Visited a start-up that places automatic welding cells with small fabrication shops and bills them monthly. It wants a three-axis TIG welding gantry with filler wire, a fixture table under it and a rotary positioner for round work. The first machines go straight to pilot shops, which will do their own repairs. After that it expects ten a year.

What they told me:
- Flat work: steel and stainless up to 4 mm thick, seams anywhere in 2.0 x 0.9 m, work up to 500 mm high.
- Round work: up to 300 mm across, 650 mm long and 50 kg, up to 40 N m out of balance, turned at up to 10 rpm.
- Travel: 2 m/min along and across, 1.5 m/min up and down. The torch must come back to a taught seam within 0.5 mm.
- The torch leans up to 40 degrees either way, also for fillets at table level. The head carries 25 kg.
- The table carries 10 kN, spread out. It takes their 16 mm fixturing tools on a 2 inch grid, and must roll aside.
- Space: a bay of 5 x 3 m with a concrete floor, and 3.3 m under the crane. No single lift above 500 kg.
- Supply: 480 V three phase from a 30 A locking socket, and shop argon.
- A stop button must end arc, wire and motion, and the torch must not sink when power fails. Expect grinding dust and arc-starting noise.

They will pay about $120,000, so we need a works cost below $75,000.

We are a machine builder working in welded steel, machined plate and sheet. At ten a year nothing pays for a die, a mould or a casting pattern, and two fitters put each machine together.

**Design reasoning**

**What hangs on the machine**

The worst case is the torch at full reach over the table. I allow 25 kg of payload, about 60 kg for the upright slide with wire feeder and head, and about 60 kg for the boom. They hang 1.37, 1.26 and 0.79 m in front of the guide rails: (25 x 1.37 + 60 x 1.26 + 60 x 0.79) x 9.81 = 1.54 kN m.

Steel 4 mm thick needs roughly 40 A per millimetre, so 160 A. I take a 200 A source.

**A fixed beam behind the table**

A portal astride the table needs two level floor tracks and a drive on each side. A boom reaching along the table's length would be more than twice as long as one reaching across it, and sag grows with the cube of length. So a fixed beam stands behind the table on two columns 2700 mm apart. A carriage runs along it, and a boom reaches over the table. Power source, cooler and controls stand on a skid under the beam, in floor space that is otherwise lost.

The beam is bolted on. With seats and mounts it weighs about 360 kg, the heaviest lift.

**A closed tube against twist**

The boom twists the beam, which rules out an I-beam: one of similar height has about a hundredth of a square tube's torsional stiffness. I choose 254 mm square tube with 8 mm walls, in S235.

One size 30 rail lies on top and one underneath. Their seats are 293 mm apart, so each rail takes 1.54 kN m / 0.293 m = 5.3 kN, or 2.6 kN a block. Two rails on the front face would sit closer together.

A rolled tube isn't straight enough for rails. Seat bars are welded on, the beam is stress-relieved, and seats and shoulders are ground. Upper rail and racks bear on the shoulders; the lower rail is lined up from the upper.

**Driving the three axes**

Along the beam the stroke is 2750 mm. A 32 mm ball screw 3.5 m long would sag about 2 mm under its own weight even with both ends built in. A rack doesn't sag. A 400 W servo drives a 24-tooth, module 2 pinion through 50:1: 1.27 N m x 50 x 0.85 / 0.024 m = 2200 N. Accelerating about 225 kg at 1 m/s² takes 225 N before friction. At a weld speed of 2 mm/s the motor still turns at 40 rpm.

Across (1100 mm) and up (612 mm), 20 x 5 ball screws and size 20 rails are enough. Both slides share saddle, end blocks, nut housing and bearings, which saves set-ups and spares. The cross motor lies folded back beside the boom behind a 2:1 belt, since in line it would stick out into the operator's aisle. It gives 1400 N.

On the upright slide only the saddle moves, so the top stays at 2983 mm. About 40 kg hangs on its screw: 390 N against 720 N rated. A ball screw runs back under load, so this motor has a brake. It holds 1.3 N m, and the load asks for 390 x 0.005 / 2π = 0.3 N m.

The boom's base is 6061 bar, 165 x 40 mm on edge. It hardly bends, but it twists. The payload hangs 245 mm to one side, which makes 60 N m. Over 540 mm of free length that is 0.4 mrad, or 0.45 mm at a torch 1.09 m below.

**A torch set by hand**

A driven wrist would add two servo axes for angles that change once a job, and the cost aim doesn't allow that. Two friction pivots set lead (15 degrees) and tilt (45 degrees each way), with pins in grooves as end stops. At full tilt the tip rises to 28 or 92 mm above the table, depending on the side. Spare holes therefore let the arm hang 60 or 120 mm lower for fillets at table level.

**Turning work that carries weld current**

The spindle stands 170 mm above the table. A 200 W servo, a 2:1 belt and a 50:1 strain wave gear give 0.64 x 100 x 0.7 = 45 N m.

Weld current through the bearings would pit them. Phenolic laminate insulates the spindle housing, the coupling and the tailstock, and two 125 A brushes on a copper ring carry the 200 A. One brush would be overloaded.

**Twelve plates for a table**

One solid plate would weigh 350 kg before drilling. Twelve S355 bars, 152.4 x 16 mm, weigh about 21 kg each and can be changed singly. At a pitch of 203.2 mm, four grid steps, the holes run on from plate to plate. A twelfth of the load at mid-span, through a row of three holes, gives 833 N x 660 / 4 / 4450 mm³ = 31 MPa.

**Made from stock, ten times a year**

- Columns, beam, bed, table frame and skid are sawn tube and laser-cut plate, welded. Only faces that carry guides or the headstock are ground.
- Carriage, bracket and slides are 6061 bar and plate, so most need only facing, boring and drilling. Dowel holes are reamed in pairs.
- Covers, boxes and cabinet are flat or folded sheet.
- Spindle, quill and couplings are turned.
- Rails, screws, gears, servos, chains and weld equipment are bought, so pilot shops can reorder them.

**Hoses, cables and arc-starting noise**

Weld cable, coolant, gas and signals climb the left column and run through two energy chains. From the second chain to the head, slack loops allow the upright stroke and save a third chain. The arc starter rides near the head, to keep its high frequency out of the chains, where the encoder leads run.

The stop buttons act on a two-channel relay. It opens two contactors in series, which cut off axes and power source. It also drops the wire feeder's supply and the weld enable.

**Putting it up and reaching it again**

Columns are levelled and anchored, then the beam, rails and racks go on. Carriage, bracket, boom, upright slide and head follow in turn. Skid, table and positioner come last. Two bolts hold the positioner to the table; its motor cables unplug at the headstock, and its work lead must come off too. The boom's belt is inspected through a plug in its cover.

**Check against the brief**

The model that follows doesn't yet hold three changes asked for below: a longer cross stroke, pivots that fit the arm turned by a quarter, and a breakaway mount. All three must be in before it is released.

- Flat seams: met for area and height. The upright torch covers 2269 x 1004 mm of the table and rises 615 mm above it. The table's left 119 mm and front 164 mm stay out of reach, and seams across its middle need the positioner taken off. Metal 4 mm thick takes 160 A of the source's 200 A; how long the source can hold that is to be tested.
- Round work: met for size and speed, with room for just under 340 mm across and 761 mm long, at 10 rpm. Torque is to be tested: 45 N m leaves only 5 N m for the friction of seal, bearings and brushes. Weight is met too: half of 50 kg puts 245 N on the tailstock's centre, and 245 N x 200 mm / 8200 mm³ = 6 MPa in the C45 quill when it is fully out.
- Speeds: met, 33 mm/s along and across and 25 mm/s upright, with the motors at about 660, 800 and 300 of their 3000 rpm.
- Lean: met for the angle on seams along the beam, 45 degrees, with the arm reset by hand for table level. Missed on seams across the table, where only the lead pivot's 15 degrees help, and for reach: where the torch must lean 40 degrees both ways it covers only about 0.85 m of the table's depth, not 0.9 m. The pivots must also fit the arm turned by a quarter, once their clearance is worked out. A cross stroke 60 mm longer must bring the depth to 0.91 m, for 4% more moment on the beam and 11% more twist in the boom. The second energy chain's run has to be worked out for it first, so that no link dips into the tray.
- Return within 0.5 mm: to be tested. Near a column, its lean is 3 kN m x 1750 mm / EI = 0.7 mrad, which lowers the torch by about 1.2 mm at full reach; arc-voltage control follows that. The boom's sideways twist is not corrected, so seams must be taught with the same load on the head.
- Head payload of 25 kg: met for drive force and brake; its effect on accuracy belongs to that test.
- Table load: met. With about 540 kg of table and positioner, 1560 kg stands on two bearers, and a middle castor takes some 55% of its bearer's half: about 430 kg. On an uneven floor it can take the whole half, 780 kg. Castors for 400 kg would be overloaded either way, so these are rated 900 kg. The plates carry the load at 31 MPa. A bearer balanced on its middle castor sees 7.65 kN x 2.39 m / 8 / 62,000 mm³ = 37 MPa, far below the yield of S235.
- Fixturing grid: met on the plates; every fourth row of holes falls in a gap between them. The buyer must be asked whether their tools can do without that row; if not, the plates must be wider.
- Rolling aside: to be tested. The positioner's cables, the work lead and an earth wire run from the skid to the table. With the disconnect off, the cables unplug at the headstock, and the work lead is pulled from its socket on the source, 0.65 m in from the skid's right end. The earth wire stays on, since a plug could be left out; its 4 m let the table roll about 1.7 m.
- Space: met, about 4.2 x 2.5 m and 2983 mm high. Heaviest lift 360 kg: met.
- Supply: met, about 18 A: 12 A for the power source and 3 kVA / 480 V = 6 A for the transformer. Shop argon has its own coupling on the skid.
- Stop, power failure and resistance to electrical noise: to be tested. Without a brake, out-of-balance work could turn back when the spindle's motor is cut off. The spindle therefore has the upright slide's braked motor, which holds 1.3 x 100 = 130 N m against 40 N m.
- Dust: to be tested. Both slides have covers, but the beam's rails and racks lie open. The carriage's rail blocks therefore have scrapers, and a brush on each side of the pinion sweeps the racks.
- Works cost: not costed; parts and fitters' hours must be priced against the $75,000 before release. Shared slide parts, hand-set pivots, stock sections and the absence of tooling serve it.
- Assembly by two fitters, repair by the shops: to be tried on the first machine before it leaves us.

Two more points stay open. The cabinet door opens only 23 degrees until the table is rolled aside, while the NEC asks for 90 where 480 V equipment is worked on live. The cabinet must move, or the buyer must agree to roll the table away first. And only the controller's zone limits keep the torch off positioner and cabinet. A breakaway mount high in the arm must open the stop relay on a collision, since the arm's foot can strike the positioner before the torch does; its height has to be worked into the arm. Whether it holds the 25 kg in motion, and seats the torch again within 0.5 mm, is to be tested.

design.py (build123d, millimetres) builds the pieces and their assembly, and ends with product, the parts list, where each made piece names the folder of its shop programs. Its other words: bodies: what moves as one, the first standing still; joins: how the copies of a body hold; joints: a tree, each at 0 in the pose drawn; stops: copies that meet at the end of a range; loops: pins that close a linkage; couples: gears, screws, belts and cables; springs: their two ends; cables: drawn only; order: each copy with the way it comes from, and how far; show: about six seconds of the product at work; stands: false if it is held, hung or bolted down; mounted: what a wall, door or bench holds; carries: the load of its use; yearly: how many are made in a year; spec: the ratings, loads, sizes and flows of such a product; drives: what moves each axis; tools: tool points with their payload; unit: two parts of one bought reducer or screw; tolerances: datums, sizes and fits that matter, by piece. Part 1 of 7:

FILE: design.py
"""Side-beam TIG welding gantry (X, Y, Z) with fixture table, rotary positioner and equipment skid."""

import math
from dataclasses import dataclass
from functools import cache

from build123d import *


RIGHT, BACK, UP = Vector(1, 0, 0), Vector(0, 1, 0), Vector(0, 0, 1)
LEFT, FRONT, DOWN = -RIGHT, -BACK, -UP
HERE, CUT = Location(), Mode.SUBTRACT

# ---------------------------------------------------------------- Screws
CAP, BUTTON, SUNK, HEX, GRUB = "ISO4762", "ISO7380", "ISO10642", "ISO4017", "ISO4026"
PITCH = {3: 0.5, 4: 0.7, 5: 0.8, 6: 1, 8: 1.25, 10: 1.5, 12: 1.75, 16: 2, 20: 2.5, 24: 3}
FINE_PITCH = {14: 1.5, 15: 1, 16: 1.5, 18: 1, 22: 1, 50: 1.5}
CLEARANCE = {3: 3.4, 4: 4.5, 5: 5.5, 6: 6.6, 8: 9, 10: 11, 12: 13.5, 16: 18}
COUNTERBORE = {3: 6.5, 4: 8, 5: 10, 6: 11, 8: 15, 10: 18, 12: 20}
CAP_HEAD = {3: 5.5, 4: 7, 5: 8.5, 6: 10, 8: 13, 10: 16, 12: 18}
BUTTON_HEAD = {3: 5.7, 4: 7.6, 5: 9.5, 6: 10.5, 8: 14}
HEX_HEAD = {12: (18, 7.5), 16: (24, 10), 20: (30, 12.5)}
SOCKET = {3: 2.5, 4: 3, 5: 4, 6: 5, 8: 6, 10: 8, 12: 10}
LARGE_WASHER = {4: (12, 4.3, 1.6), 5: (15, 5.3, 2), 8: (24, 8.4, 2)}  # DIN 7349; M8 to ISO 7093
CLINCH_HOLE, CLINCH_BODY = {4: 5.4, 6: 8.7}, {4: (7.9, 2), 6: (11, 4)}
POST_STUD, POST_THREAD, BOUGHT_THREAD, LUG, LEAD_IN = {4: 6, 6: 10}, 11, 15, 12, 0.6
SCREW_SETS = []


def span(size, middle=0):
    """The two ends of a size about its middle."""
    return (middle - size / 2, middle + size / 2)


def row(count, pitch, middle=0):
    return [middle + (k - (count - 1) / 2) * pitch for k in range(count)]


def grid(xs, ys, zs):
    xs, ys, zs = (v if isinstance(v, (list, tuple)) else [v] for v in (xs, ys, zs))
    return [(x, y, z) for x in xs for y in ys for z in zs]


def polar(radius, degrees):
    return radius * math.cos(math.radians(degrees)), radius * math.sin(math.radians(degrees))


def ring(count, circle, x, start=0, z=0):
    """Points on a bolt circle about an axis along x."""
    return [(x, a, z + b) for a, b in (polar(circle / 2, start + k * 360 / count) for k in range(count))]


def aim(point, way, x_dir=None):
    """The place whose z axis points that way."""
    return Location(Plane(point, x_dir=x_dir or (BACK if abs(way.X) > 0.9 else RIGHT), z_dir=way))


def spot(place, *point):
    return (place * Pos(*point)).position


def heading(place, way):
    return spot(place, *way) - place.position


def names(name, count=1, lot=0):
    """The copies of a piece in one lot of so many."""
    return [f"{name}-{lot * count + k + 1}" for k in range(count)]


@dataclass(eq=False)
class Screws:
    """One screwed joint: spots on the joint face, heads grip away from it along way, repeated in each of frames."""

    name: str
    kind: str
    size: int
    length: int
    grip: float
    way: Vector
    spots: list
    frames: tuple = (HERE,)

    def __post_init__(self):
        SCREW_SETS.append(self)

    def seats(self, piece_at=HERE, lift=0):
        return [piece_at.inverse() * aim(Vector(p) + self.way * lift, self.way) for p in self.spots]

    def places(self, lift=None):
        return [frame * seat for frame in self.frames for seat in self.seats(lift=self.grip if lift is None else lift)]

    def copies(self, lot=0):
        return names(self.name, len(self.spots), lot)


# ---------------------------------------------------------------- Columns (origin on the floor, under the pad's face)
COLUMN_GAP = 2700
COLUMNS = (HERE, Pos(-COLUMN_GAP, 0, 0))
FOOT_W, FOOT_FRONT, FOOT_BACK, FOOT_T, FOOT_CORNER = 470, -680, 320, 25, 110
COLUMN_W, COLUMN_H, COLUMN_CAP_T = 200, 2185, 20
COLUMN_WALL = 8
PAD_T, PAD_H, PAD_Z, PAD_ROWS, PAD_PITCH, PAD_GAUGE = 20, 975, 1743, 10, 101.6, 148
FOOT_GUSSET_L, FOOT_GUSSET_H, FOOT_GUSSET_T, FOOT_GUSSET_GAP = 500, 230, 12, 130
MOUNT_T, MOUNT_H = 25, 356
COLUMN_AT = Pos(0, PAD_T + COLUMN_W / 2, FOOT_T)
COLUMN_CAP_AT = COLUMN_AT * Pos(0, 0, COLUMN_H)
PAD_AT = Pos(0, 0, PAD_Z)
ANCHORS, ANCHOR_HOLE, ANCHOR_L = grid(0, (-620, 275), 0) + grid(span(370), 0, 0), 24, 60  # the studs are set in the floor; only what stands above it is drawn
LEVELLING_SCREWS = Screws("Levelling screw", HEX, 20, 40, 15, UP, grid(span(220), -540, FOOT_T) + grid(span(370), 260, FOOT_T), COLUMNS)
BEAM_BOLTS = Screws("Beam bolt", HEX, 16, 45, MOUNT_T + 3, FRONT, grid(span(PAD_GAUGE), 0, span(3 * PAD_PITCH, PAD_Z)), COLUMNS)
LOOM_D, STRAP_W, STRAP_T, STRAP_HOLES = 41, 20, 2, 66
LOOM_STRAPS = tuple(COLUMNS[1] * aim((0, PAD_T + COLUMN_W, z), BACK) for z in row(3, 600, 1150))
STRAP_SCREWS = Screws("Strap screw", BUTTON, 6, 10, STRAP_T, UP, grid(span(STRAP_HOLES), 0, 0), LOOM_STRAPS)


# ---------------------------------------------------------------- Profile rails, to ISO 12090-1
@dataclass(frozen=True)
class Guide:
    rail_w: float
    rail_h: float
    pitch: float
    screw: int
    grip: float
    block_w: float
    block_l: float
    height: float
    under: float
    holes: tuple
    thread_l: float


GUIDE_30 = Guide(28, 26, 80, 8, 14, 60, 104, 45, 6, (40, 40), 10)  # with end scrapers
GUIDE_20 = Guide(20, 17.5, 60, 5, 9, 44, 78, 30, 4.6, (36, 32), 6)

# ---------------------------------------------------------------- Beam
BEAM_L, BEAM_W, BEAM_X, BEAM_Z = 3962, 254, -1523, 1750
BEAM_WALL = 8
BEAM_FACE, BEAM_TOP = -MOUNT_T - BEAM_W, BEAM_Z + BEAM_W / 2
BEAM_AT = Pos(BEAM_X, BEAM_FACE + BEAM_W / 2, BEAM_Z)
X_RAIL_L, X_RAIL_X, X_RAIL_Y, X_RAIL_HOLES = 3800, -1492, BEAM_FACE + 40, 48
SEAT_T, UPPER_SEAT_W, LOWER_SEAT_W = 19.5, 120, 40
SHOULDER_W, SHOULDER_H = 5.5, 5
SEAT_Z = BEAM_TOP + SEAT_T
X_RAILS = (Pos(X_RAIL_X, X_RAIL_Y, SEAT_Z), aim((X_RAIL_X, X_RAIL_Y, 2 * BEAM_Z - SEAT_Z), DOWN))
X_RAIL_SCREWS = Screws("X rail screw", CAP, 8, 30, GUIDE_30.grip, UP, grid(row(X_RAIL_HOLES, GUIDE_30.pitch), 0, 0), X_RAILS)
MODULE, PINION_TEETH, RACK_TEETH, RACK_W, BACKLASH = 2, 24, 140, 24, 0.05
PINION_R, TOOTH_PITCH = MODULE * PINION_TEETH / 2, MODULE * math.pi
PINION_AT = Pos(-1545, X_RAIL_Y + 44, SEAT_Z + 1)
RACK_L = RACK_TEETH * TOOTH_PITCH
RACKS = tuple(PINION_AT * Pos(x, PINION_R, -1) for x in row(4, RACK_L, 20 * TOOTH_PITCH))
RACK_SCREWS = Screws("Rack screw", CAP, 6, 30, 17, UP, grid(row(7, 20 * TOOTH_PITCH), 13, 0), RACKS)
SHOULDER_YS = (-(GUIDE_30.rail_w + SHOULDER_W) / 2, RACKS[0].position.Y - X_RAIL_Y + RACK_W - MODULE + SHOULDER_W / 2)  # the rail bears on one, the racks on the other
STOP_L, STOP_T, STOP_H, STOP_Z, STOP_BUFFER_H = 56, 45, 45, 1672, 31
STOPS = tuple(aim((x, BEAM_FACE, STOP_Z), FRONT, way) for x, way in zip(span(BEAM_L - STOP_L - 16, BEAM_X), (RIGHT, LEFT)))
STOP_BUFFER_AT = aim((STOP_L / 2, 0, STOP_BUFFER_H), RIGHT)
STOP_SCREWS = Screws("Stop screw", CAP, 8, 45, 36, UP, grid(-6, span(22), 0), STOPS)
X_BUFFER, SLIDE_BUFFER, BUFFER_STUD = (25, 30), (20, 15), 10
STRIP_L, STRIP_W, STRIP_T, CAM_TOP, CAM_H, LEFT_CAM_L, RIGHT_CAM_L = 1090, 25, 6, 16, 50, 60, 30
STRIP_AT = aim((-2885, BEAM_FACE, 1803), FRONT)
LEFT_CAM_AT, RIGHT_CAM_AT = STRIP_AT * Pos(-145, 0, STRIP_T), aim((-205, BEAM_FACE, 1738), FRONT)
STRIP_SCREWS = Screws("Strip screw", BUTTON, 5, 12, STRIP_T, UP, grid(row(3, 515), 0, 0), (STRIP_AT,))
LEFT_CAM_SCREWS = Screws("Left flag screw", CAP, 5, 10, 4.5, UP, grid(span(30), 0, 0), (LEFT_CAM_AT,))
RIGHT_CAM_SCREWS = Screws("Right flag screw", CAP, 5, 16, 9, UP, grid(0, span(28), 0), (RIGHT_CAM_AT,))
BUMP_PAD_W, BUMP_PAD_L, BUMP_PAD_PLUG, BUMP_PAD_BEVEL = 304, 170, 60, 45
X_TRAY_L, X_TRAY_W, X_TRAY_H, X_TRAY_T, X_CHAIN_Y = 1655, 96, 82, 2, -88
X_TRAYS = tuple(Pos(x, X_CHAIN_Y, BEAM_TOP) for x in row(2, X_TRAY_L + 1, -1745))
X_TRAY_SCREWS = Screws("X tray screw", BUTTON, 6, 10, X_TRAY_T, UP, grid(row(3, 760), 0, 0), X_TRAYS)

# ---------------------------------------------------------------- X carriage and its drive
X_RANGE = (-1250, 1500)  # between the limit flags
CARRIAGE_X, CARRIAGE_L, CARRIAGE_T, CARRIAGE_BACK = -1643, 516, 25, BEAM_FACE - 20
SHELF_T, UPPER_SHELF_W, LOWER_SHELF_W, X_BLOCK_GAP = 25, 160, 95, 360
SHELF_Z = SEAT_Z + GUIDE_30.height
CARRIAGE_TOP, CARRIAGE_FACE = SHELF_Z + SHELF_T, CARRIAGE_BACK - CARRIAGE_T
CARRIAGE_H = 2 * (CARRIAGE_TOP - BEAM_Z)
CARRIAGE_AT = Pos(CARRIAGE_X, CARRIAGE_BACK, BEAM_Z)
UPPER_SHELF_AT, LOWER_SHELF_AT = Pos(CARRIAGE_X, CARRIAGE_BACK, SHELF_Z), CARRIAGE_AT * Pos(0, 0, -CARRIAGE_H / 2)
X_BLOCKS = tuple(rail * Pos(x, 0, 0) for rail in X_RAILS for x in span(X_BLOCK_GAP, CARRIAGE_X - X_RAIL_X))
X_BLOCK_SCREWS = Screws("X block screw", CAP, 8, 25, 16, UP, grid(*map(span, GUIDE_30.holes), GUIDE_30.height), X_BLOCKS)
SHELF_SCREWS = Screws("Shelf screw", CAP, 10, 30, 14, FRONT, grid(row(4, 116, CARRIAGE_X), CARRIAGE_BACK, span(CARRIAGE_H - SHELF_T, BEAM_Z)))
GEARBOX_W, GEARBOX_D, GEARBOX_PILOT, GEARBOX_FLOOR, GEARBOX_SHAFT, GEARBOX_KEY = 90, 80, 60, 12, 22, 6
GEARBOX_RATIO, GEARBOX_INPUT_X, GEARBOX_INPUT_Z, PINION_HUB, PINION_H = 50, 100, 70, 42, 42
GEARBOX_ROOM, GEARBOX_CORNER = GEARBOX_W + 2, 9
MESH_SETTING = 1  # the gearbox shifts toward the rack in a slot, whose flanks take the thrust
GEARBOX_DROP = GUIDE_30.height - 1 + GEARBOX_FLOOR
GEARBOX_AT = PINION_AT * Pos(0, 0, GEARBOX_DROP)
GEARBOX_SCREWS = Screws("Gearbox screw, thread lock", CAP, 6, 20, 10, UP, grid(span(70.7), span(70.7), 0), (GEARBOX_AT,))
PINION_SCREW = Screws("Pinion set screw, thread lock", GRUB, 6, 10, 0, FRONT, [(0, -PINION_HUB / 2, 33)], (PINION_AT,))
RACK_BRUSH_L, RACK_BRUSH_T, RACK_BRUSH_H = 30, 16, 43
RACK_BRUSHES = tuple(PINION_AT * Pos(x, 0, GUIDE_30.height - 1) for x in span(132))  # under the upper shelf, on both sides of the pinion
RACK_BRUSH_SCREWS = Screws("Rack brush screw", CAP, 5, 20, 10, UP, grid(span(18), 0, 0), RACK_BRUSHES)
X_SERVO_AT = GEARBOX_AT * aim((GEARBOX_INPUT_X, 0, GEARBOX_INPUT_Z), LEFT, FRONT)
SERVO_W, SERVO_PILOT, SERVO_HOLES, SERVO_FLANGE, SERVO_SHAFT_L, SHAFT_FLAT = 60, 50, 49.5, 7, 30, 1  # 60 mm servo flange, circle 70
X_SERVO_L, SERVO_L, Z_SERVO_L, X_SERVO_SHAFT, SERVO_SHAFT = 125, 95, 130, 14, 11

# ---------------------------------------------------------------- Boom bracket
BRACKET_X, BRACKET_W, GUSSET_T, BASE_T, END_PLATE_T = -1738.5, 133, 20, 20, 15
BRACKET_LEFT, BRACKET_RIGHT = span(BRACKET_W, BRACKET_X)
GUSSET_XS = span(BRACKET_W - GUSSET_T, BRACKET_X)
BRACKET_TOP, BASE_FACE = 2150, CARRIAGE_FACE - BASE_T
GUSSET_REACH, GUSSET_TAIL, GUSSET_H, GUSSET_TOE, NOSE_H, TAIL_H = 653, 194, 575, 40, 196, 168
GUSSET_WINDOW = [(-395, -248), (-182, -248), (-182, -395)]
GUSSET_EYE = [(-582, -58), (-415, -58), (-582, -152)]
BASE_W, BASE_H = 380, 400
BASE_AT = Pos(-1705, CARRIAGE_FACE, 1765)
LEFT_GUSSET_AT, RIGHT_GUSSET_AT = (Pos(x, BASE_FACE, BRACKET_TOP) for x in GUSSET_XS)
NOSE_AT, TAIL_AT = Pos(BRACKET_X, BASE_FACE - GUSSET_REACH, BRACKET_TOP), Pos(BRACKET_X, BASE_FACE + GUSSET_TAIL, BRACKET_TOP)
BASE_SCREWS = Screws("Bracket screw", CAP, 12, 40, BASE_T, FRONT, grid(span(310), 0, row(4, 108)), (BASE_AT,))
DOWELS, DOWEL_D, DOWEL_L = [(-1624, CARRIAGE_FACE, 1751), (-1650, CARRIAGE_FACE, 1646)], 10, 40
GUSSET_SCREWS = Screws("Gusset screw", CAP, 10, 30, 9, BACK, grid(GUSSET_XS, BASE_FACE, row(5, 78, 1776)))
NOSE_SCREWS = Screws("Nose screw, thread lock", CAP, 8, 20, 6, FRONT, grid(span(BRACKET_W - GUSSET_T), 0, (-35, -165)), (NOSE_AT,))
TAIL_SCREWS = Screws("Tail screw, thread lock", CAP, 8, 20, 6, BACK, grid(span(BRACKET_W - GUSSET_T), 0, span(64, -TAIL_H / 2)), (TAIL_AT,))
X_SWITCHES = tuple(aim((BRACKET_X, CARRIAGE_BACK + 1, cam.position.Z), FRONT) for cam in (LEFT_CAM_AT, RIGHT_CAM_AT))
X_SWITCH_D, X_SWITCH_L, X_SWITCH_HOLE = 18, 60, 32

# ---------------------------------------------------------------- Y and Z slides (x toward the drive, z out of the base's face)
Y_RANGE = (-1100, 0)
Z_RANGE = (-512, 100)  # at the bottom the upright torch is an arc's length over the table
SLIDE_W, SLIDE_T, SLIDE_GAUGE, SCREW_H = 165, 40, 110, 28
LAND_W, LAND_H, LAND_GROOVE, LAND_PLAY = 6, 3, (8, 3.5), 0.02  # the rails bear on the lands' outer flanks, which also key the end blocks
LAND_FLANK = (SLIDE_GAUGE - GUIDE_20.rail_w) / 2
LAND_GROOVES = [span(LAND_GROOVE[0], y) for y in span(2 * (LAND_FLANK + LAND_PLAY) - LAND_GROOVE[0])]
SADDLE_L, SADDLE_W, SADDLE_DECK, SADDLE_TOP, SADDLE_RIB, TUNNEL_W, TUNNEL_H, BLOCK_GAP = 200, 160, 64, 72, 16, 64, 51, 120
END_BLOCK_H, DRIVE_BLOCK_T, IDLE_BLOCK_T, DRIVE_FACE = 67, 30, 25, -50
BOOM_TIP, BOOM_Z, HEAD_Y, HEAD_Z, Z_TOP = -1915, 2052, -400, 2490, 2800
Z_BACK = BRACKET_LEFT - SLIDE_T - SADDLE_TOP
Y_SLIDE, Z_SLIDE = SLIDES = (aim((BRACKET_LEFT - SLIDE_T, BOOM_TIP, BOOM_Z), LEFT, FRONT), aim((Z_BACK - SLIDE_T, HEAD_Y, Z_TOP), LEFT, UP))
Y_LENGTH, Z_LENGTH, Y_RAIL_HOLES, Z_RAIL_HOLES, RAIL_END = 1765, 990, 27, 15, 20
SADDLES = (Y_SLIDE * Pos(BOOM_TIP - HEAD_Y, 0, 0), Z_SLIDE * Pos(HEAD_Z - Z_TOP, 0, 0))
DRIVE_ENDS = tuple(slide * Pos(DRIVE_FACE, 0, 0) for slide in SLIDES)
IDLE_ENDS = (Y_SLIDE * Pos(-Y_LENGTH, 0, 0), Z_SLIDE * Pos(-Z_LENGTH, 0, 0))
ON_SCREW = aim((0, 0, SCREW_H), RIGHT)
SCREW_AXES = tuple(end * ON_SCREW for end in DRIVE_ENDS)
Y_RAILS = tuple(Y_SLIDE * Pos(-910, y, 0) for y in span(SLIDE_GAUGE))
Z_RAILS = tuple(Z_SLIDE * Pos(-522, y, 0) for y in span(SLIDE_GAUGE))
SLIDE_BLOCKS = tuple(saddle * Pos(p) for saddle in SADDLES for p in grid(span(BLOCK_GAP), span(SLIDE_GAUGE), 0))
BALL_SCREW_D, LEAD, JOURNAL_D, STUB_D, STUB_END, LOCKNUT_T = 20, 5, 15, 12, 32, 8
BEARING_D, PAIR_W, IDLE_BEARING_W, IDLE_BEARING_X, SHOULDER_BORE = 32, 18, 9, 8, 27  # 7002 pair and 6002
SHIM_T, BEARING_NIP = 0.5, 0.04  # the shim is peeled until the cap nips the pair by so much
NUT_D, NUT_FLANGE, NUT_FLATS, NUT_FLANGE_T, NUT_HOUSING_L, NUT_HOUSING_W = 36, 58, 44, 10, 40, 60  # DIN 69051 flanged nut
SLIDE_BUFFER_Y, SLIDE_BUFFER_Z, BUFFER_POST_L = 55, 46, 90  # on their posts the Y buffers stop the torch short of the beam
SLIDE_BUFFERS = (aim((-DRIVE_BLOCK_T, SLIDE_BUFFER_Y, SLIDE_BUFFER_Z), LEFT), aim((IDLE_BLOCK_T, SLIDE_BUFFER_Y, SLIDE_BUFFER_Z), RIGHT))
BUFFER_SEATS = [end * at for ends in zip(DRIVE_ENDS, IDLE_ENDS) for end, at in zip(ends, SLIDE_BUFFERS)]
OVERRUN, SWITCH_GAUGE, SWITCH_ENDS, LEAD_GROOVE = 8, 28, (-20, 6), 4
SWITCH_TRIPS = span(NUT_HOUSING_L + NUT_FLANGE_T + 2 * OVERRUN, NUT_FLANGE_T / 2)
SLIDE_STROKES = ((-Y_RANGE[1], -Y_RANGE[0]), Z_RANGE)
SLIDE_SWITCHES = tuple(saddle * Pos(end + trip, y, 0) for saddle, stroke in zip(SADDLES, SLIDE_STROKES) for end, trip, y in zip(stroke, SWITCH_TRIPS, span(SWITCH_GAUGE)))
SWITCH_SCREWS = Screws("Switch screw", BUTTON, 3, 10, 2.8, UP, [(sum(SWITCH_ENDS), 0, 0)], SLIDE_SWITCHES)
SHEET, COVER_T, COVER_W = 1.5, 2, 124
MOTOR_PLATE_T, MOTOR_PLATE_H, BELT_COVER_D = 8, 140, 40
MOTOR_BRACKET_L, MOTOR_BRACKET_W, MOTOR_BRACKET_H, COUPLING_ROOM, COUPLING_WINDOW = 66, 100, 62, 40, 14
BELT_PITCH, BELT_W, PULLEY_W, PULLEY_L, PULLEY_SCREW_Z = 5, 9, 11, 20, 15.5  # HTD 5M
Y_TEETH, Y_CENTRES, Y_PULLEY_LIFT, BELT_TAKE_UP = (15, 30), 77.8, 9, 0.9
Y_SERVO_AT, Z_SERVO_AT = SCREW_AXES[0] * Pos(0, Y_CENTRES, 0) * Rot(0, 0, -90), SCREW_AXES[1] * aim((0, 0, MOTOR_BRACKET_L), DOWN, BACK)
Y_PULLEYS = (Y_SERVO_AT * Pos(0, 0, Y_PULLEY_LIFT), SCREW_AXES[0] * Pos(0, 0, Y_PULLEY_LIFT))
RIB_HOLES = grid(span(56), span(SADDLE_W - SADDLE_RIB), SADDLE_TOP)
RIB_DOWELS, RIB_DOWEL_D, RIB_DOWEL_L = [Pos(0, y, SADDLE_TOP) for y in span(SADDLE_W - SADDLE_RIB)], 6, 24
BOOM_SCREWS = Screws("Boom screw", CAP, 10, 45, 29, UP, grid(row(4, 245, -1322), span(56), -SLIDE_T), (Y_SLIDE,))
Z_BASE_SCREWS = Screws("Z base screw", CAP, 8, 45, 31, UP, RIB_HOLES, SADDLES[:1])
Y_RAIL_SCREWS = Screws("Y rail screw", CAP, 5, 20, GUIDE_20.grip, UP, grid(row(Y_RAIL_HOLES, GUIDE_20.pitch), 0, 0), Y_RAILS)
Z_RAIL_SCREWS = Screws("Z rail screw", CAP, 5, 20, GUIDE_20.grip, UP, grid(row(Z_RAIL_HOLES, GUIDE_20.pitch), 0, 0), Z_RAILS)
SADDLE_SCREWS = Screws("Saddle screw", CAP, 5, 30, 24.8, UP, grid(*map(span, GUIDE_20.holes), GUIDE_20.height), SLIDE_BLOCKS)
NUT_HOUSING_SCREWS = Screws("Nut housing screw, thread lock", CAP, 5, 16, 7, UP, grid(span(24), span(49), TUNNEL_H), SADDLES)
BALL_NUT_SCREWS = Screws("Nut flange screw, thread lock", CAP, 6, 20, NUT_FLANGE_T, RIGHT, ring(4, 47, NUT_HOUSING_L / 2, 45, SCREW_H), SADDLES)
DRIVE_BLOCK_SCREWS = Screws("Drive end screw", CAP, 8, 45, 31, UP, grid(-DRIVE_BLOCK_T / 2, span(142), 0), DRIVE_ENDS)
IDLE_BLOCK_SCREWS = Screws("Idle end screw", CAP, 8, 45, 31, UP, grid(IDLE_BLOCK_T / 2, span(142), 0), IDLE_ENDS)
MOTOR_MOUNT_HOLES = grid(0, span(80), span(30, SCREW_H))
MOTOR_PLATE_SCREWS = Screws("Motor plate screw", CAP, 5, 20, MOTOR_PLATE_T + LARGE_WASHER[5][2], RIGHT, MOTOR_MOUNT_HOLES, DRIVE_ENDS[:1])
MOTOR_BRACKET_SCREWS = Screws("Motor bracket screw", CAP, 5, 50, 38, RIGHT, MOTOR_MOUNT_HOLES, DRIVE_ENDS[1:])
COVER_ENDS = tuple(p for drive, idle in zip(DRIVE_ENDS, IDLE_ENDS) for p in (drive * Pos(-DRIVE_BLOCK_T / 2, 0, 0), idle * Pos(IDLE_BLOCK_T / 2, 0, 0)))
COVER_SCREWS = Screws("Cover screw", BUTTON, 4, 10, COVER_T, UP, grid(0, span(56), END_BLOCK_H), COVER_ENDS)
Y_SIDES = tuple(Y_SLIDE * aim(((DRIVE_FACE - Y_LENGTH) / 2, s * SLIDE_W / 2, 0), BACK * s, LEFT * s) for s in (-1, 1))
Z_SIDES = tuple(Z_SLIDE * aim(((DRIVE_FACE - Z_LENGTH) / 2, s * SLIDE_W / 2, 0), BACK * s, LEFT * s) for s in (-1, 1))
Y_SIDE_SCREWS = Screws("Y side screw", BUTTON, 4, 10, SHEET, UP, grid(row(5, 320), -SLIDE_T + 12, 0), Y_SIDES)
Z_SIDE_SCREWS = Screws("Z side screw", BUTTON, 4, 10, SHEET, UP, grid(row(3, 330), -SLIDE_T + 12, 0), Z_SIDES)
BELT_COVER_AT = DRIVE_ENDS[0] * aim((MOTOR_PLATE_T + BELT_COVER_D + SHEET, 0, MOTOR_PLATE_H / 2 + 1), LEFT)
BELT_COVER_SCREWS = Screws("Belt cover screw", BUTTON, 4, 10, SHEET, DOWN, grid(span(136), span(110), SHEET), (BELT_COVER_AT,))
PULLEY_NOTCH_W, PULLEY_NOTCH_D = 44, 16  # the cover shifts with the motor plate, so its wall is open at the large pulley, where the base closes it
BELT_PLUG_HOLE, BELT_PLUG_AT = 50, SCREW_AXES[0] * Pos(0, Y_CENTRES, MOTOR_PLATE_T + BELT_COVER_D)
HOOD_W, HOOD_D, HOOD_H, HOOD_APRON = 180, 111, 595, 225
HOOD_AT = Pos(Z_BACK + SHEET, HEAD_Y, 2983)
HOOD_SCREWS = Screws("Hood screw", BUTTON, 5, 12, SHEET, RIGHT, grid(-SHEET, span(70), (-255, -565)), (HOOD_AT,))
HOOD_HOLE, HOOD_HOLES = 10, [aim(p, LEFT) for p in grid(0, 0, (-85, -205))]
GROMMET_HOLE, GROMMET_BORE = 38, 30
HOOD_GROMMET_AT = HOOD_AT * aim((-SHEET - SLIDE_T - SCREW_H, HOOD_W / 2 - SHEET, -69), BACK)


# ---------------------------------------------------------------- Energy chains (origin at the fixed pin, x along the lower run)
@dataclass(eq=False)
class Chain:
    name: str
    pitch: float
    height: float
    width: float
    lower: int
    upper: int
    start: Location

    @property
    def count(self):
        return self.lower + BEND_PINS - 1 + self.upper

    def turns(self, rolled=0):
        """The angle at each pin, once the bend has rolled on by so many links."""
        return [180 / BEND_PINS * (0 <= k - self.lower - rolled < BEND_PINS) for k in range(self.count + 1)]

    @cache
    def places(self):
        """The place of each link, and last that of the moving end."""
        out, place = [], self.start
        for turn in self.turns():
            out.append(place * Rot(0, -turn, 0))
            place = out[-1] * Pos(self.pitch, 0, 0)
        return out


BEND_PINS, CHEEK_T, CHAIN_PLAY, CHAIN_PIN, CHAIN_FOOT, CHAIN_END_L, CHAIN_SCREW_X = 6, 4, 0.3, 20, 5, 66, 52
CHAIN_SWING, CHAIN_SHOULDER, CROSSBAR_W, CROSSBAR_T = (-2, 32), 4, 24, 5
Y_TRAY_W, Y_TRAY_H, Y_TRAY_T, Y_TRAY_L = 150, 45, 3, 1565
TIE_HOLE, TIE_HOLES = 8, [aim(p, RIGHT) for p in grid(0, row(4, 485), Y_TRAY_H / 2)]
X_CHAIN = Chain("X", 72, 70, 84, 11, 15, Pos(-1110, X_CHAIN_Y, BEAM_TOP + X_TRAY_T + CHAIN_FOOT + 35))
Y_CHAIN = Chain("Y", 86, 84, 104, 5, 11, Pos(BRACKET_X, -910, BRACKET_TOP + Y_TRAY_T + CHAIN_FOOT + 42) * Rot(0, 0, -90))
X_ANCHOR_AT, Y_ANCHOR_AT = (c.start * Pos(-CHAIN_SCREW_X, 0, -c.height / 2 - CHAIN_FOOT) for c in (X_CHAIN, Y_CHAIN))
X_TOW_AT, Y_TOW_AT = (c.places()[-1] * aim((CHAIN_SCREW_X, 0, c.height / 2 + CHAIN_FOOT), DOWN) for c in (X_CHAIN, Y_CHAIN))
CHAIN_HOLES = grid(0, span(40), 0)
CHAIN_SCREWS = Screws("Chain screw", BUTTON, 6, 20, 8, UP, CHAIN_HOLES, (X_ANCHOR_AT, X_TOW_AT, Y_ANCHOR_AT, Y_TOW_AT))
X_TOW_W, X_TOW_T, X_TOW_R, X_TOW_FOOT, X_TOW_REACH = 84, 6, 9, 48, 282
X_TOW_BRACKET_AT = Pos(-1422, CARRIAGE_FACE, CARRIAGE_TOP)
X_TOW_SCREWS = Screws("X tow screw", CAP, 6, 16, X_TOW_T, UP, grid(span(46), CARRIAGE_T / 2, 0), (X_TOW_BRACKET_AT,))
Y_TRAY_AT = Pos(BRACKET_X, -1202, BRACKET_TOP)
Y_TRAY_SCREWS = Screws("Y tray screw, thread lock", BUTTON, 6, 16, Y_TRAY_T, UP, grid(GUSSET_XS, (-940, -460), BRACKET_TOP))
TRAY_STAY_AT = Pos(BRACKET_LEFT, -1860, BRACKET_TOP)
TRAY_STAY_W, TRAY_STAY_H, TRAY_STAY_TOE, TRAY_STAY_FLANGE, TRAY_STAY_T = 120, 192, 40, 54, 3
TRAY_STAY_WINDOW = [(28, -38), (72, -38), (32, -125)]
TRAY_STAY_SCREWS = Screws("Stay screw, thread lock", BUTTON, 6, 16, TRAY_STAY_T, RIGHT, grid(0, -30, (-55, -165)), (TRAY_STAY_AT,))
TRAY_TIP_SCREWS = Screws("Tray tip screw, thread lock", BUTTON, 6, 12, Y_TRAY_T, UP, grid((30, 95), -30, 0), (TRAY_STAY_AT,))
TRAY_NUTS = CHAIN_SCREWS.places(lift=-X_TOW_T)[2:4] + CHAIN_SCREWS.places(lift=-Y_TRAY_T)[4:6] + TRAY_TIP_SCREWS.places(lift=-TRAY_STAY_T)
TOW_T = 12
TOW_AT = Pos(Z_BACK, -150, Y_TOW_AT.position.Z - TOW_T)
TOW_POST = [(0, 0), (-155, 0), (-155, -210, 12), (-300, -210), (-300, -318), (0, -318)]
TOW_SHELF = [(-50, 20), (-50, -150), (105, -150, 12), (105, -232), (250, -232), (250, 20)]
TOW_BRACE = [(TOW_T, 0), (215, 0), (190, -100), (TOW_T, -100)]
TOW_POST_SCREWS = Screws("Tow post screw", CAP, 8, 25, TOW_T, RIGHT, grid(Z_BACK, span(56, HEAD_Y), (2168, 2232)))
TOW_SHELF_SCREWS = Screws("Tow shelf screw", SUNK, 6, 25, TOW_T, UP, grid(TOW_T / 2, (-40, -125), 0) + grid((80, 185), -TOW_T / 2, 0), (TOW_AT,))
TOW_BRACE_SCREWS = Screws("Tow brace screw", CAP, 6, 25, TOW_T, LEFT, grid(TOW_T, -TOW_T / 2, (-35, -80)), (TOW_AT,))
FEEDER_L, FEEDER_W, FEEDER_H, SPOOL_D, SPOOL_W, SPOOL_BORE, SPOOL_RIM = 190, 100, 165, 100, 45, 16, 8
INSULATOR_D, INSULATOR_H, INSULATOR_THREAD = 20, 20, 9  # feeder, spool and wire stand clear of the machine's earth
FEEDER_AT = TOW_AT * Pos(62, -45, TOW_T + INSULATOR_H)
WIRE_D, WIRE_LINE = 1, (FEEDER_W / 2 + 5, 70)
FEEDER_SCREWS = Screws("Feeder screw", CAP, 6, 20, TOW_T, DOWN, grid((-85, 70), span(50), -INSULATOR_H), (FEEDER_AT,))
FEEDER_FEET = FEEDER_SCREWS.seats(lift=-INSULATOR_H)
SPLITTER, SPLITTER_SOCKETS, SPLITTER_AT = (30, 105, 22), 6, TOW_AT * aim((0, -70, -76), LEFT)
SPLITTER_SCREWS = Screws("Splitter screw", BUTTON, 4, 12, 3, UP, grid(0, span(SPLITTER[1] + LUG), 0), (SPLITTER_AT,))
STARTER, STARTER_AT = (110, 140, 100), TOW_AT * aim((0, -70, -232), LEFT)  # under the tow shelf, so that no high frequency runs in the chains
STARTER_SCREWS = Screws("Starter screw", BUTTON, 6, 16, 3, UP, grid(span(80), span(STARTER[1] + LUG), 0), (STARTER_AT,))
SPOOL_COLLAR_T, FRICTION_WASHER, BRAKE_WASHER_T, SPOOL_FLAT, SPOOL_THREAD = 6, (30, SPOOL_BORE, 2), 3, 6.5, 8
SPOOL_AXLE = [(15, 0), (15, SPOOL_COLLAR_T), (7.9, SPOOL_COLLAR_T), (7.9, 69.5), (7.4, 70), (4, 70), (4, 99), (3, 100)]
SPOOL_AT = FEEDER_AT * aim((170, WIRE_LINE[0] - SPOOL_W / 2, WIRE_LINE[1] + (SPOOL_D + WIRE_D) / 2 - SPOOL_RIM), BACK)
SPOOL_AXLE_AT = SPOOL_AT * Pos(0, 0, -SPOOL_COLLAR_T - FRICTION_WASHER[2])
BRAKE_WASHER_Z = SPOOL_COLLAR_T + SPOOL_W + 2 * FRICTION_WASHER[2]
DRAG_SPRING_D, DRAG_SPRING_WIRE, DRAG_SPRING_L, DRAG_SPRING_FREE, DRAG_SPRING_COILS = 21, 1.6, 20, 32, 4  # 24 N on two friction faces: 5 N of drag at the wire
DRAG_SPRING_AT = SPOOL_AXLE_AT * Pos(0, 0, BRAKE_WASHER_Z + BRAKE_WASHER_T)
SPOOL_BRACKET_W, SPOOL_BRACKET_T, SPOOL_BRACKET_FOOT = 36, 4, 56
SPOOL_REACH = SPOOL_AT.position.X - spot(FEEDER_AT, FEEDER_L / 2, 0, 0).X
SPOOL_SCREW = Screws("Spool screw, thread lock", CAP, 8, 20, SPOOL_BRACKET_T, DOWN, [(0, 0, 0)], (SPOOL_AXLE_AT,))
SPOOL_BRACKET_SCREWS = Screws("Spool bracket screw", CAP, 6, 16, SPOOL_BRACKET_T, RIGHT, grid(-SPOOL_REACH, 0, (-22, -46)), (SPOOL_AXLE_AT,))

# ---------------------------------------------------------------- Boxes and manifold on the bracket
BOX_H, BOX_D, JUNCTION_L, MODULE_L, BOX_POST_INSET = 140, 75, 205, 330, 14
JUNCTION_AT, MODULE_AT = aim((BRACKET_RIGHT, -600, 2063), RIGHT), aim((BRACKET_RIGHT, -320, 2063), RIGHT)
JUNCTION_SCREWS, MODULE_SCREWS = (
    Screws(name, BUTTON, 4, 10, SHEET, UP, grid(span(length - 2 * BOX_POST_INSET), span(BOX_H - 2 * BOX_POST_INSET), SHEET + BOX_D), (at,))
    for name, length, at in (("Junction lid screw", JUNCTION_L, JUNCTION_AT), ("Module lid screw", MODULE_L, MODULE_AT))
)
BOX_PORT_Z = 42
BOX_PORTS = [at * aim((x, s * (BOX_H / 2 - SHEET), BOX_PORT_Z), BACK * s) for at, x, s in (*[(JUNCTION_AT, x, 1) for x in row(3, 52)], (JUNCTION_AT, 52, -1), (JUNCTION_AT, 0, -1), (MODULE_AT, -110, -1))]
BOX_ENTRIES = {  # each cable's diameter and place
    "Y cable entry": ((8, 0, 8), (6, 0, -8)),
    "Z cable entry": ((8, 0, 8), (6, 7, -8), (8, -6, -8)),
    "Multicore entry": ((12, 0, 7), (10, 0, -8)),
    "X cable entry": ((8, 0, 8), (6, 7, -8), (3, -2, -8), (3, -9, -8)),
    "Link entry": ((10, 0, -7), (4, -10, -7), (4, 10, -7)),
    "Module entry": ((10, 0, 0),),
}
TERMINAL_L, TERMINAL_H = 150, 38
POWER_STRIP, SIGNAL_STRIP = (30, 20, 1), (50, 40, 2)  # width, terminals, tiers
BOARD_L, BOARD_W, BOARD_T, BOARD_HOLE, STANDOFF_L, STANDOFF_D = 100, 70, 1.6, 3.2, 8, 4.2
BOARD_HOLES = grid(span(BOARD_L - 10), span(BOARD_W - 10), 0)
BUS_PLUG, COMMAND_PLUG, INPUT_PLUG, OUTPUT_PLUG = (-43, 5.7), (16, 29), (6, -29), (-10, 28)  # the first pin of each
MANIFOLD_W, MANIFOLD_L, MANIFOLD_H, MANIFOLD_FOOT_T, MANIFOLD_FOOT_L = 100, 140, 180, 6, 190
MANIFOLD_AT = Pos(-1650, -320, BRACKET_TOP + MANIFOLD_FOOT_T)
FITTING_THREAD, FITTING_STUD, FITTING_L, PORT_DRILL = 14, 10, 36, 9
FITTING_SEAL = (22, FITTING_THREAD + 0.1, 1.5)  # self-centring bonded seal
MANIFOLD_XS, MANIFOLD_ZS, WELD_WAY_D = span(50), row(3, 48, 105), 22
MANIFOLD_WAYS = grid(MANIFOLD_XS[0], 0, MANIFOLD_ZS[::2]) + grid(MANIFOLD_XS[1], 0, MANIFOLD_ZS)
WELD_WAY = MANIFOLD_AT * aim((MANIFOLD_XS[0], 0, MANIFOLD_ZS[1]), FRONT)
MANIFOLD_PORTS = [MANIFOLD_AT * aim((x, s * MANIFOLD_L / 2, z), BACK * s) for s in (-1, 1) for x, _, z in MANIFOLD_WAYS]
MANIFOLD_SCREWS = Screws("Manifold screw", SUNK, 6, 25, MANIFOLD_FOOT_T, DOWN, grid(0, span(90), 0), (MANIFOLD_AT,))
MANIFOLD_FOOT_SCREWS = Screws("Manifold foot screw", BUTTON, 6, 16, MANIFOLD_FOOT_T, UP, grid(GUSSET_XS, span(166, MANIFOLD_AT.position.Y), BRACKET_TOP))

# ---------------------------------------------------------------- Weld head
HEAD_PLATE_T, ARM_W, ARM_ABOVE, ARM_DROP, VALVE_BAR_L, VALVE_BAR_T = 16, 50, 200, 820, 315, 25
ARM_PITCH, ARM_SPARE_HOLES, ARM_OFFSET = 60, 2, -85  # set outward, so that the arm passes the cabinet, and the torch clears beam and stop blocks at full tilt
HEAD_PLATE_AT = SADDLES[1] * Pos(0, 0, SADDLE_TOP)
HEAD_PLATE_SCREWS = Screws("Head plate screw", CAP, 8, 20, 7.5, UP, RIB_HOLES, SADDLES[1:])
ARM_AT = Pos(spot(HEAD_PLATE_AT, 0, ARM_OFFSET, HEAD_PLATE_T))
ARM_SCREWS = Screws("Arm screw", CAP, 8, 65, ARM_W, LEFT, grid(0, 0, row(3, ARM_PITCH)), (ARM_AT,))
VALVE_BAR_AT = ARM_AT * Pos(-ARM_W, 0, -125)
VALVE_BAR_SCREWS = Screws("Valve bar screw", CAP, 6, 35, VALVE_BAR_T, LEFT, grid(0, 0, span(26)), (VALVE_BAR_AT,))
GAS_VALVE_AT, FLOW_METER_AT = (VALVE_BAR_AT * Pos(-VALVE_BAR_T / 2, y, ARM_W / 2) for y in (-205, -75))
LEAD_BLOCK_W, LEAD_BLOCK_REACH, TILT_OFFSET, PIVOT_HOLE, TORCH_TILT, TILT_LIMIT, LEAD_LIMIT = 40, 50, 45, 10.2, 30, 45, 15
LEAD_AT = ARM_AT * Pos(-ARM_W / 2, -ARM_W / 2, -ARM_DROP)
TILT_AT = LEAD_AT * Pos(-LEAD_BLOCK_REACH, -TILT_OFFSET, 0) * Rot(-TORCH_TILT, 0, 0)
CLAMP_W, CLAMP_T, CLAMP_ENDS, CLAMP_SLIT, TORCH_OFFSET = 50, 30, (-20, 87), 2, 45
TORCH_D, TORCH_TIP, TORCH_TOP, SLEEVE_D = 30, 195, 70, 36
SLEEVE = [(15, -15), (17.48, -15), (17.98, -14.5), (17.98, 15), (21, 15), (21, 20), (15, 20)]
TORCH_AT = TILT_AT * Pos(-CLAMP_W / 2, TORCH_OFFSET, 0)
SWIVEL_Z, SWIVEL_W, SWIVEL_T, SWIVEL_ENDS, GUIDE_OFFSET = -110, 44, 20, (-34, 66), 50
SWIVEL_RING = (45, TORCH_D, 8)  # one above and one below keep the collar's height while it is turned
SWIVEL_AT, WIRE_GUIDE_AT = (TORCH_AT * Rot(0, 0, 90) * Pos(0, y, SWIVEL_Z) for y in (0, GUIDE_OFFSET))
WIRE_GUIDE_D, WIRE_GUIDE_WALL, WIRE_GUIDE_TOP, WIRE_GUIDE_R, WIRE_GUIDE_BEND, WIRE_GUIDE_NOSE = 6, 1.5, 20, 25, 60, 15
ARC_L, WIRE_AHEAD, WIRE_TIP_L, WIRE_TIP_THREAD, WIRE_TIP_STUD = 3, 2, 12, 4, 6  # the wire meets the work at the pool's leading edge
WIRE_KNEE = (GUIDE_OFFSET - WIRE_AHEAD) / math.tan(math.radians(WIRE_GUIDE_BEND)) - TORCH_TIP - ARC_L - SWIVEL_Z
WIRE_BEND_LEG = WIRE_GUIDE_R * math.tan(math.radians(WIRE_GUIDE_BEND / 2))
WIRE_MOUTH = Pos(0, 0, WIRE_KNEE) * Rot(180 - WIRE_GUIDE_BEND, 0, 0) * Pos(0, 0, WIRE_BEND_LEG + WIRE_GUIDE_NOSE)
STOP_PIN_D, STOP_PIN_L, STOP_PIN_SEAT, STOP_PIN_R, GROOVE_W, GROOVE_DEPTH = 5, 24, 20, 14, 6, 6
GROOVE_PLAY = math.degrees((GROOVE_W - STOP_PIN_D) / 2 / STOP_PIN_R)
GROOVES = ((aim((0, 0, 0), BACK, UP), LEAD_LIMIT - GROOVE_PLAY), (aim((-LEAD_BLOCK_REACH, -TILT_OFFSET, 0), LEFT), TILT_LIMIT - GROOVE_PLAY))
STOP_PINS = (LEAD_AT * aim((0, 0, STOP_PIN_R), BACK), TILT_AT * aim((0, STOP_PIN_R, 0), LEFT))
PIVOT_WASHER_T, LEAD_POCKET = 2.5, (24, 14)  # the lead screw is sunk, to pass the cabinet
LEAD_SCREW = Screws("Lead pivot screw", CAP, 10, 55, ARM_W - LEAD_POCKET[1] + PIVOT_WASHER_T, BACK, [(0, 0, 0)], (LEAD_AT,))
TILT_SCREW = Screws("Tilt pivot screw", CAP, 10, 70, CLAMP_W + PIVOT_WASHER_T, LEFT, [(0, 0, 0)], (TILT_AT,))
CLAMP_SCREW = Screws("Torch clamp screw", CAP, 6, 40, (CLAMP_W + CLAMP_SLIT) / 2, LEFT, [((CLAMP_SLIT - CLAMP_W) / 2, 76, 0)], (TILT_AT,))
SWIVEL_SCREW = Screws("Swivel clamp screw", CAP, 6, 40, (SWIVEL_W + CLAMP_SLIT) / 2, LEFT, [(CLAMP_SLIT / 2, -24, 0)], (SWIVEL_AT,))
WIRE_GUIDE_SCREW = Screws("Wire guide set screw", GRUB, 4, 12, 12, BACK, [(0, GUIDE_OFFSET + WIRE_GUIDE_D / 2, 0)], (SWIVEL_AT,))

# ---------------------------------------------------------------- Fixture table (origin on the floor, under its middle)
TABLE_W, TABLE_H, SLAT_W, SLAT_T, SLATS, TABLE_GRID, TABLE_HOLE = 1168, 960, 152.4, 16, 12, 50.8, 16
TABLE_AT = Pos(-2320, -1190, 0)
SLAT_PLACES = tuple(TABLE_AT * Pos(x, 0, TABLE_H - SLAT_T) for x in row(SLATS, 4 * TABLE_GRID))  # the grid runs on from plate to plate
SLAT_HOLES = grid(row(3, TABLE_GRID), row(23, TABLE_GRID), 0)
BEARER_L, BEARER_W, BEARER_H, BEARER_WALL, TABLE_END_L, TABLE_END_W, TABLE_END_WALL = 2280, 80, 100, 8, 800, 40, 4
LEG_PITCH, LEG_GAUGE, LEG_D, LEG_WALL, LEG_PLATE_L, LEG_PLATE_T, LEG_PLUG_T, CASTOR_H = 1070, 660, 73, 5, 120, 16, 20, 150
BEARER_Z = TABLE_H - SLAT_T - BEARER_H / 2
LEG_TOP = BEARER_Z - BEARER_H / 2 - LEG_PLATE_T
LEG_L = LEG_TOP - LEG_PLATE_T - LEG_PLUG_T - CASTOR_H
LEG_VENT, LEG_VENT_DROP, FRONT_MIDDLE_LEG = 12, 65, 2
BEARERS = tuple(TABLE_AT * Pos(0, y, BEARER_Z) for y in span(LEG_GAUGE))
LEGS = tuple(TABLE_AT * Pos(p) for p in grid(row(3, LEG_PITCH), span(LEG_GAUGE), 0))
CASTOR_WHEEL, CASTOR_TRAIL, CASTOR_STEM = 100, 26, 20
SLAT_SCREWS = Screws("Table plate screw", SUNK, 8, 25, SLAT_T, UP, grid(0, span(LEG_GAUGE), 0), SLAT_PLACES)
LEG_SCREWS = Screws("Leg screw", CAP, 12, 30, LEG_PLATE_T, DOWN, grid(span(88), span(88), LEG_TOP), LEGS)

# ---------------------------------------------------------------- Positioner (origin on the spindle's axis, at the headstock's face)
CENTRE_H, HEADSTOCK_L, HEAD_FRONT_T, HEAD_WALL, HEAD_NEAR, HEAD_FAR = 170, 302, 20, 12, -271, 49
LATHE = Pos(-1680, -1124, TABLE_H + CENTRE_H)
BED_H, BED_T, BED_NEAR, BED_FACE, WEB_T, BED_END, BED_LAP, BED_TOE = 130, 12, -376, -196, 19.5, -1178, 80, 120
HEAD_ROOF = [(HEAD_FAR, -100), (110, -42), (110, 48), (55, 104), (-49, 104), (-90, BED_H / 2 - SHEET)]
HEAD_ROOF_R, PURGE_HOLE = 2, 32
BED_WINDOWS, BED_WINDOW = row(3, 378, -612), (165, 52)
GEAR_PLATE_X, GEAR_D, GEAR_L, GEAR_OUTPUT_D, GEAR_INPUT_D, GEAR_PILOT, GEAR_RATIO = 175, 142, 50, 110, 45, 70, 50
HEAD_FLOOR, HEAD_INNER = HEAD_WALL - CENTRE_H, HEAD_NEAR + HEAD_WALL
GEAR_PLATE = [(HEAD_INNER, HEAD_FLOOR), (40, HEAD_FLOOR), (40, -85), (80, -45), (80, 45), (45, 80), (-45, 80), (-75, 50), (HEAD_INNER, 50)]
BULKHEAD_CABLE_WAY = (GEAR_PLATE_X, -180, 17)
ON_SPINDLE = aim((0, 0, 0), RIGHT)
SPINDLE_AT = LATHE * ON_SPINDLE
TAPER_D, TAPER_BORE, TAPER_W, TAPER_GAP, SPINDLE_NUT_T = 80, 50, 20, 60, 11  # 32010 bearings, locknut M50 x 1.5
SPINDLE_BORE, COLLAR_D, HUB_BORE, FACEPLATE_D, FACEPLATE_T, FACEPLATE_Z, SPIGOT_D = 25, 60, 44, 210, 20, -63, 50
# Sleeve, coupling ring and the tailstock's plate insulate every bearing, so that the weld current has only the brushes
INSULATION_T, HOUSING_SEAT_D = 3, 104
INSULATING_BUSH, PLAIN_WASHER = {6: (8, 8, 13, 2), 10: (13, 15, 22, 2)}, {6: (12, 6.4, 1.6), 10: (20, 10.5, 2)}  # shank and flange, across and long; ISO 7089
HOUSING_SLEEVE = [(51.5, HEAD_FRONT_T), (51.93, HEAD_FRONT_T - 1), (51.93, 0), (66, 0), (66, -INSULATION_T), (50.6, -INSULATION_T), (50, LEAD_IN - INSULATION_T), (50, HEAD_FRONT_T)]
HOUSING_OUTSIDE = [(65, -12), (65, -INSULATION_T), (49.98, -INSULATION_T), (49.98, 79), (49, 80)]
HOUSING_INSIDE = [(40.5, 80), (40, 79.5), (40, 60), (36, 60), (36, 20), (40, 20), (40, -11), (41, -12)]
SPINDLE_NOSE = [(24, -69), (24.98, -68), (24.98, FACEPLATE_Z), (54.5, FACEPLATE_Z), (55, -62.5)]
SPINDLE_SHANK = [(55, -51), (30, -51), (30, -1), (29.5, 0), (25, 0), (25, 92), (24, 93), (21.98, 93), (21.98, 122), (21, 123)]
HUB_OUTSIDE = [(55, 93), (55, 103), (32, 103), (32, 121), (31, 122)]
OLDHAM_BORE, OLDHAM_WEB, TONGUE_W, TONGUE_H, TONGUE_PLAY = 84, (103.5, 114.5), 16, 5, 0.08  # an Oldham coupling frees the spindle's bearings from the gear's
NOTCH_R, DRIVER_BORE, DRIVER_Z = 41, 70, (115, GEAR_PLATE_X - GEAR_L)
SLIP_RING_D, SLIP_RING_Z, SLIP_RING_BORE = 90, (-51, -23), 59.92
KEY_W, KEY_H, KEY_L, KEY_Z, KEY_SEAT, KEYWAY_TOP = 12, 8, 25, 108, 17, 25.3  # DIN 6885 A

SPINDLE_TEETH, SPINDLE_CENTRES, SPINDLE_BELT_ANGLE = (20, 40), 149.2, 210
GEAR_AT = SPINDLE_AT * Pos(0, 0, GEAR_PLATE_X)
SPINDLE_SERVO_AT = GEAR_AT * Pos(*polar(SPINDLE_CENTRES, SPINDLE_BELT_ANGLE), 0)
SPINDLE_PULLEYS = tuple(at * Pos(0, 0, HEAD_WALL + 0.5) for at in (SPINDLE_SERVO_AT, GEAR_AT))
SERVO_SCREWS = Screws("Servo screw, thread lock", CAP, 4, 14, SERVO_FLANGE, DOWN, grid(span(SERVO_HOLES), span(SERVO_HOLES), 0), (X_SERVO_AT, Y_SERVO_AT, Z_SERVO_AT))
SPINDLE_SERVO_SCREWS = Screws("Spindle servo screw", CAP, 4, 30, SERVO_FLANGE, DOWN, SERVO_SCREWS.spots, (SPINDLE_SERVO_AT,))
PULLEY_BORES = (SERVO_SHAFT, STUB_D, SERVO_SHAFT, GEAR_INPUT_D)
PULLEY_SCREWS = Screws("Pulley set screw, thread lock", GRUB, 4, 6, 6, RIGHT, [(0, 0, PULLEY_SCREW_Z)], tuple(at * Pos(d / 2 - SHAFT_FLAT, 0, 0) for at, d in zip(Y_PULLEYS + SPINDLE_PULLEYS, PULLEY_BORES)))
HEAD_EDGE_HOLES = [(HEAD_NEAR + HEAD_WALL / 2, z) for z in row(4, 56, -60)] + [(y, HEAD_WALL / 2 - CENTRE_H) for y in row(3, 130, -100)]
HEAD_FRONT_SCREWS = Screws("Headstock front screw", CAP, 5, 25, 14, LEFT, [(HEAD_FRONT_T, *p) for p in HEAD_EDGE_HOLES], (LATHE,))
HEAD_REAR_SCREWS = Screws("Headstock rear screw", BUTTON, 5, 20, HEAD_WALL, RIGHT, [(HEADSTOCK_L - HEAD_WALL, *p) for p in HEAD_EDGE_HOLES], (LATHE,))
GEAR_PLATE_SCREWS = Screws("Bulkhead screw", BUTTON, 5, 20, HEAD_WALL, FRONT, grid(GEAR_PLATE_X + HEAD_WALL / 2, HEAD_INNER, row(3, 88, -52)), (LATHE,))
GEAR_FOOT_SCREWS = Screws("Bulkhead foot screw", SUNK, 5, 20, HEAD_WALL, DOWN, grid(GEAR_PLATE_X + HEAD_WALL / 2, (-90, 20), HEAD_FLOOR), (LATHE,))
ROOF_XS = (HEAD_FRONT_T / 2, HEADSTOCK_L - HEAD_WALL / 2)
ROOF_SCREWS = Screws("Headstock top screw", BUTTON, 4, 10, SHEET, UP, grid(ROOF_XS, (-240, -120), BED_H / 2 - SHEET), (LATHE,))
SKIRT_SCREWS = Screws("Headstock skirt screw", BUTTON, 4, 10, SHEET, BACK, grid(ROOF_XS, HEAD_FAR, -135), (LATHE,))
HOUSING_SCREWS = Screws("Spindle housing screw", CAP, 6, 30, INSULATING_BUSH[6][3] + PLAIN_WASHER[6][2] - HOUSING_OUTSIDE[0][1], LEFT, ring(6, 116, 0, 15), (LATHE,))
FACEPLATE_SCREWS = Screws("Faceplate screw", SUNK, 8, 30, FACEPLATE_T, LEFT, ring(4, 84, FACEPLATE_Z, 45), (LATHE,))
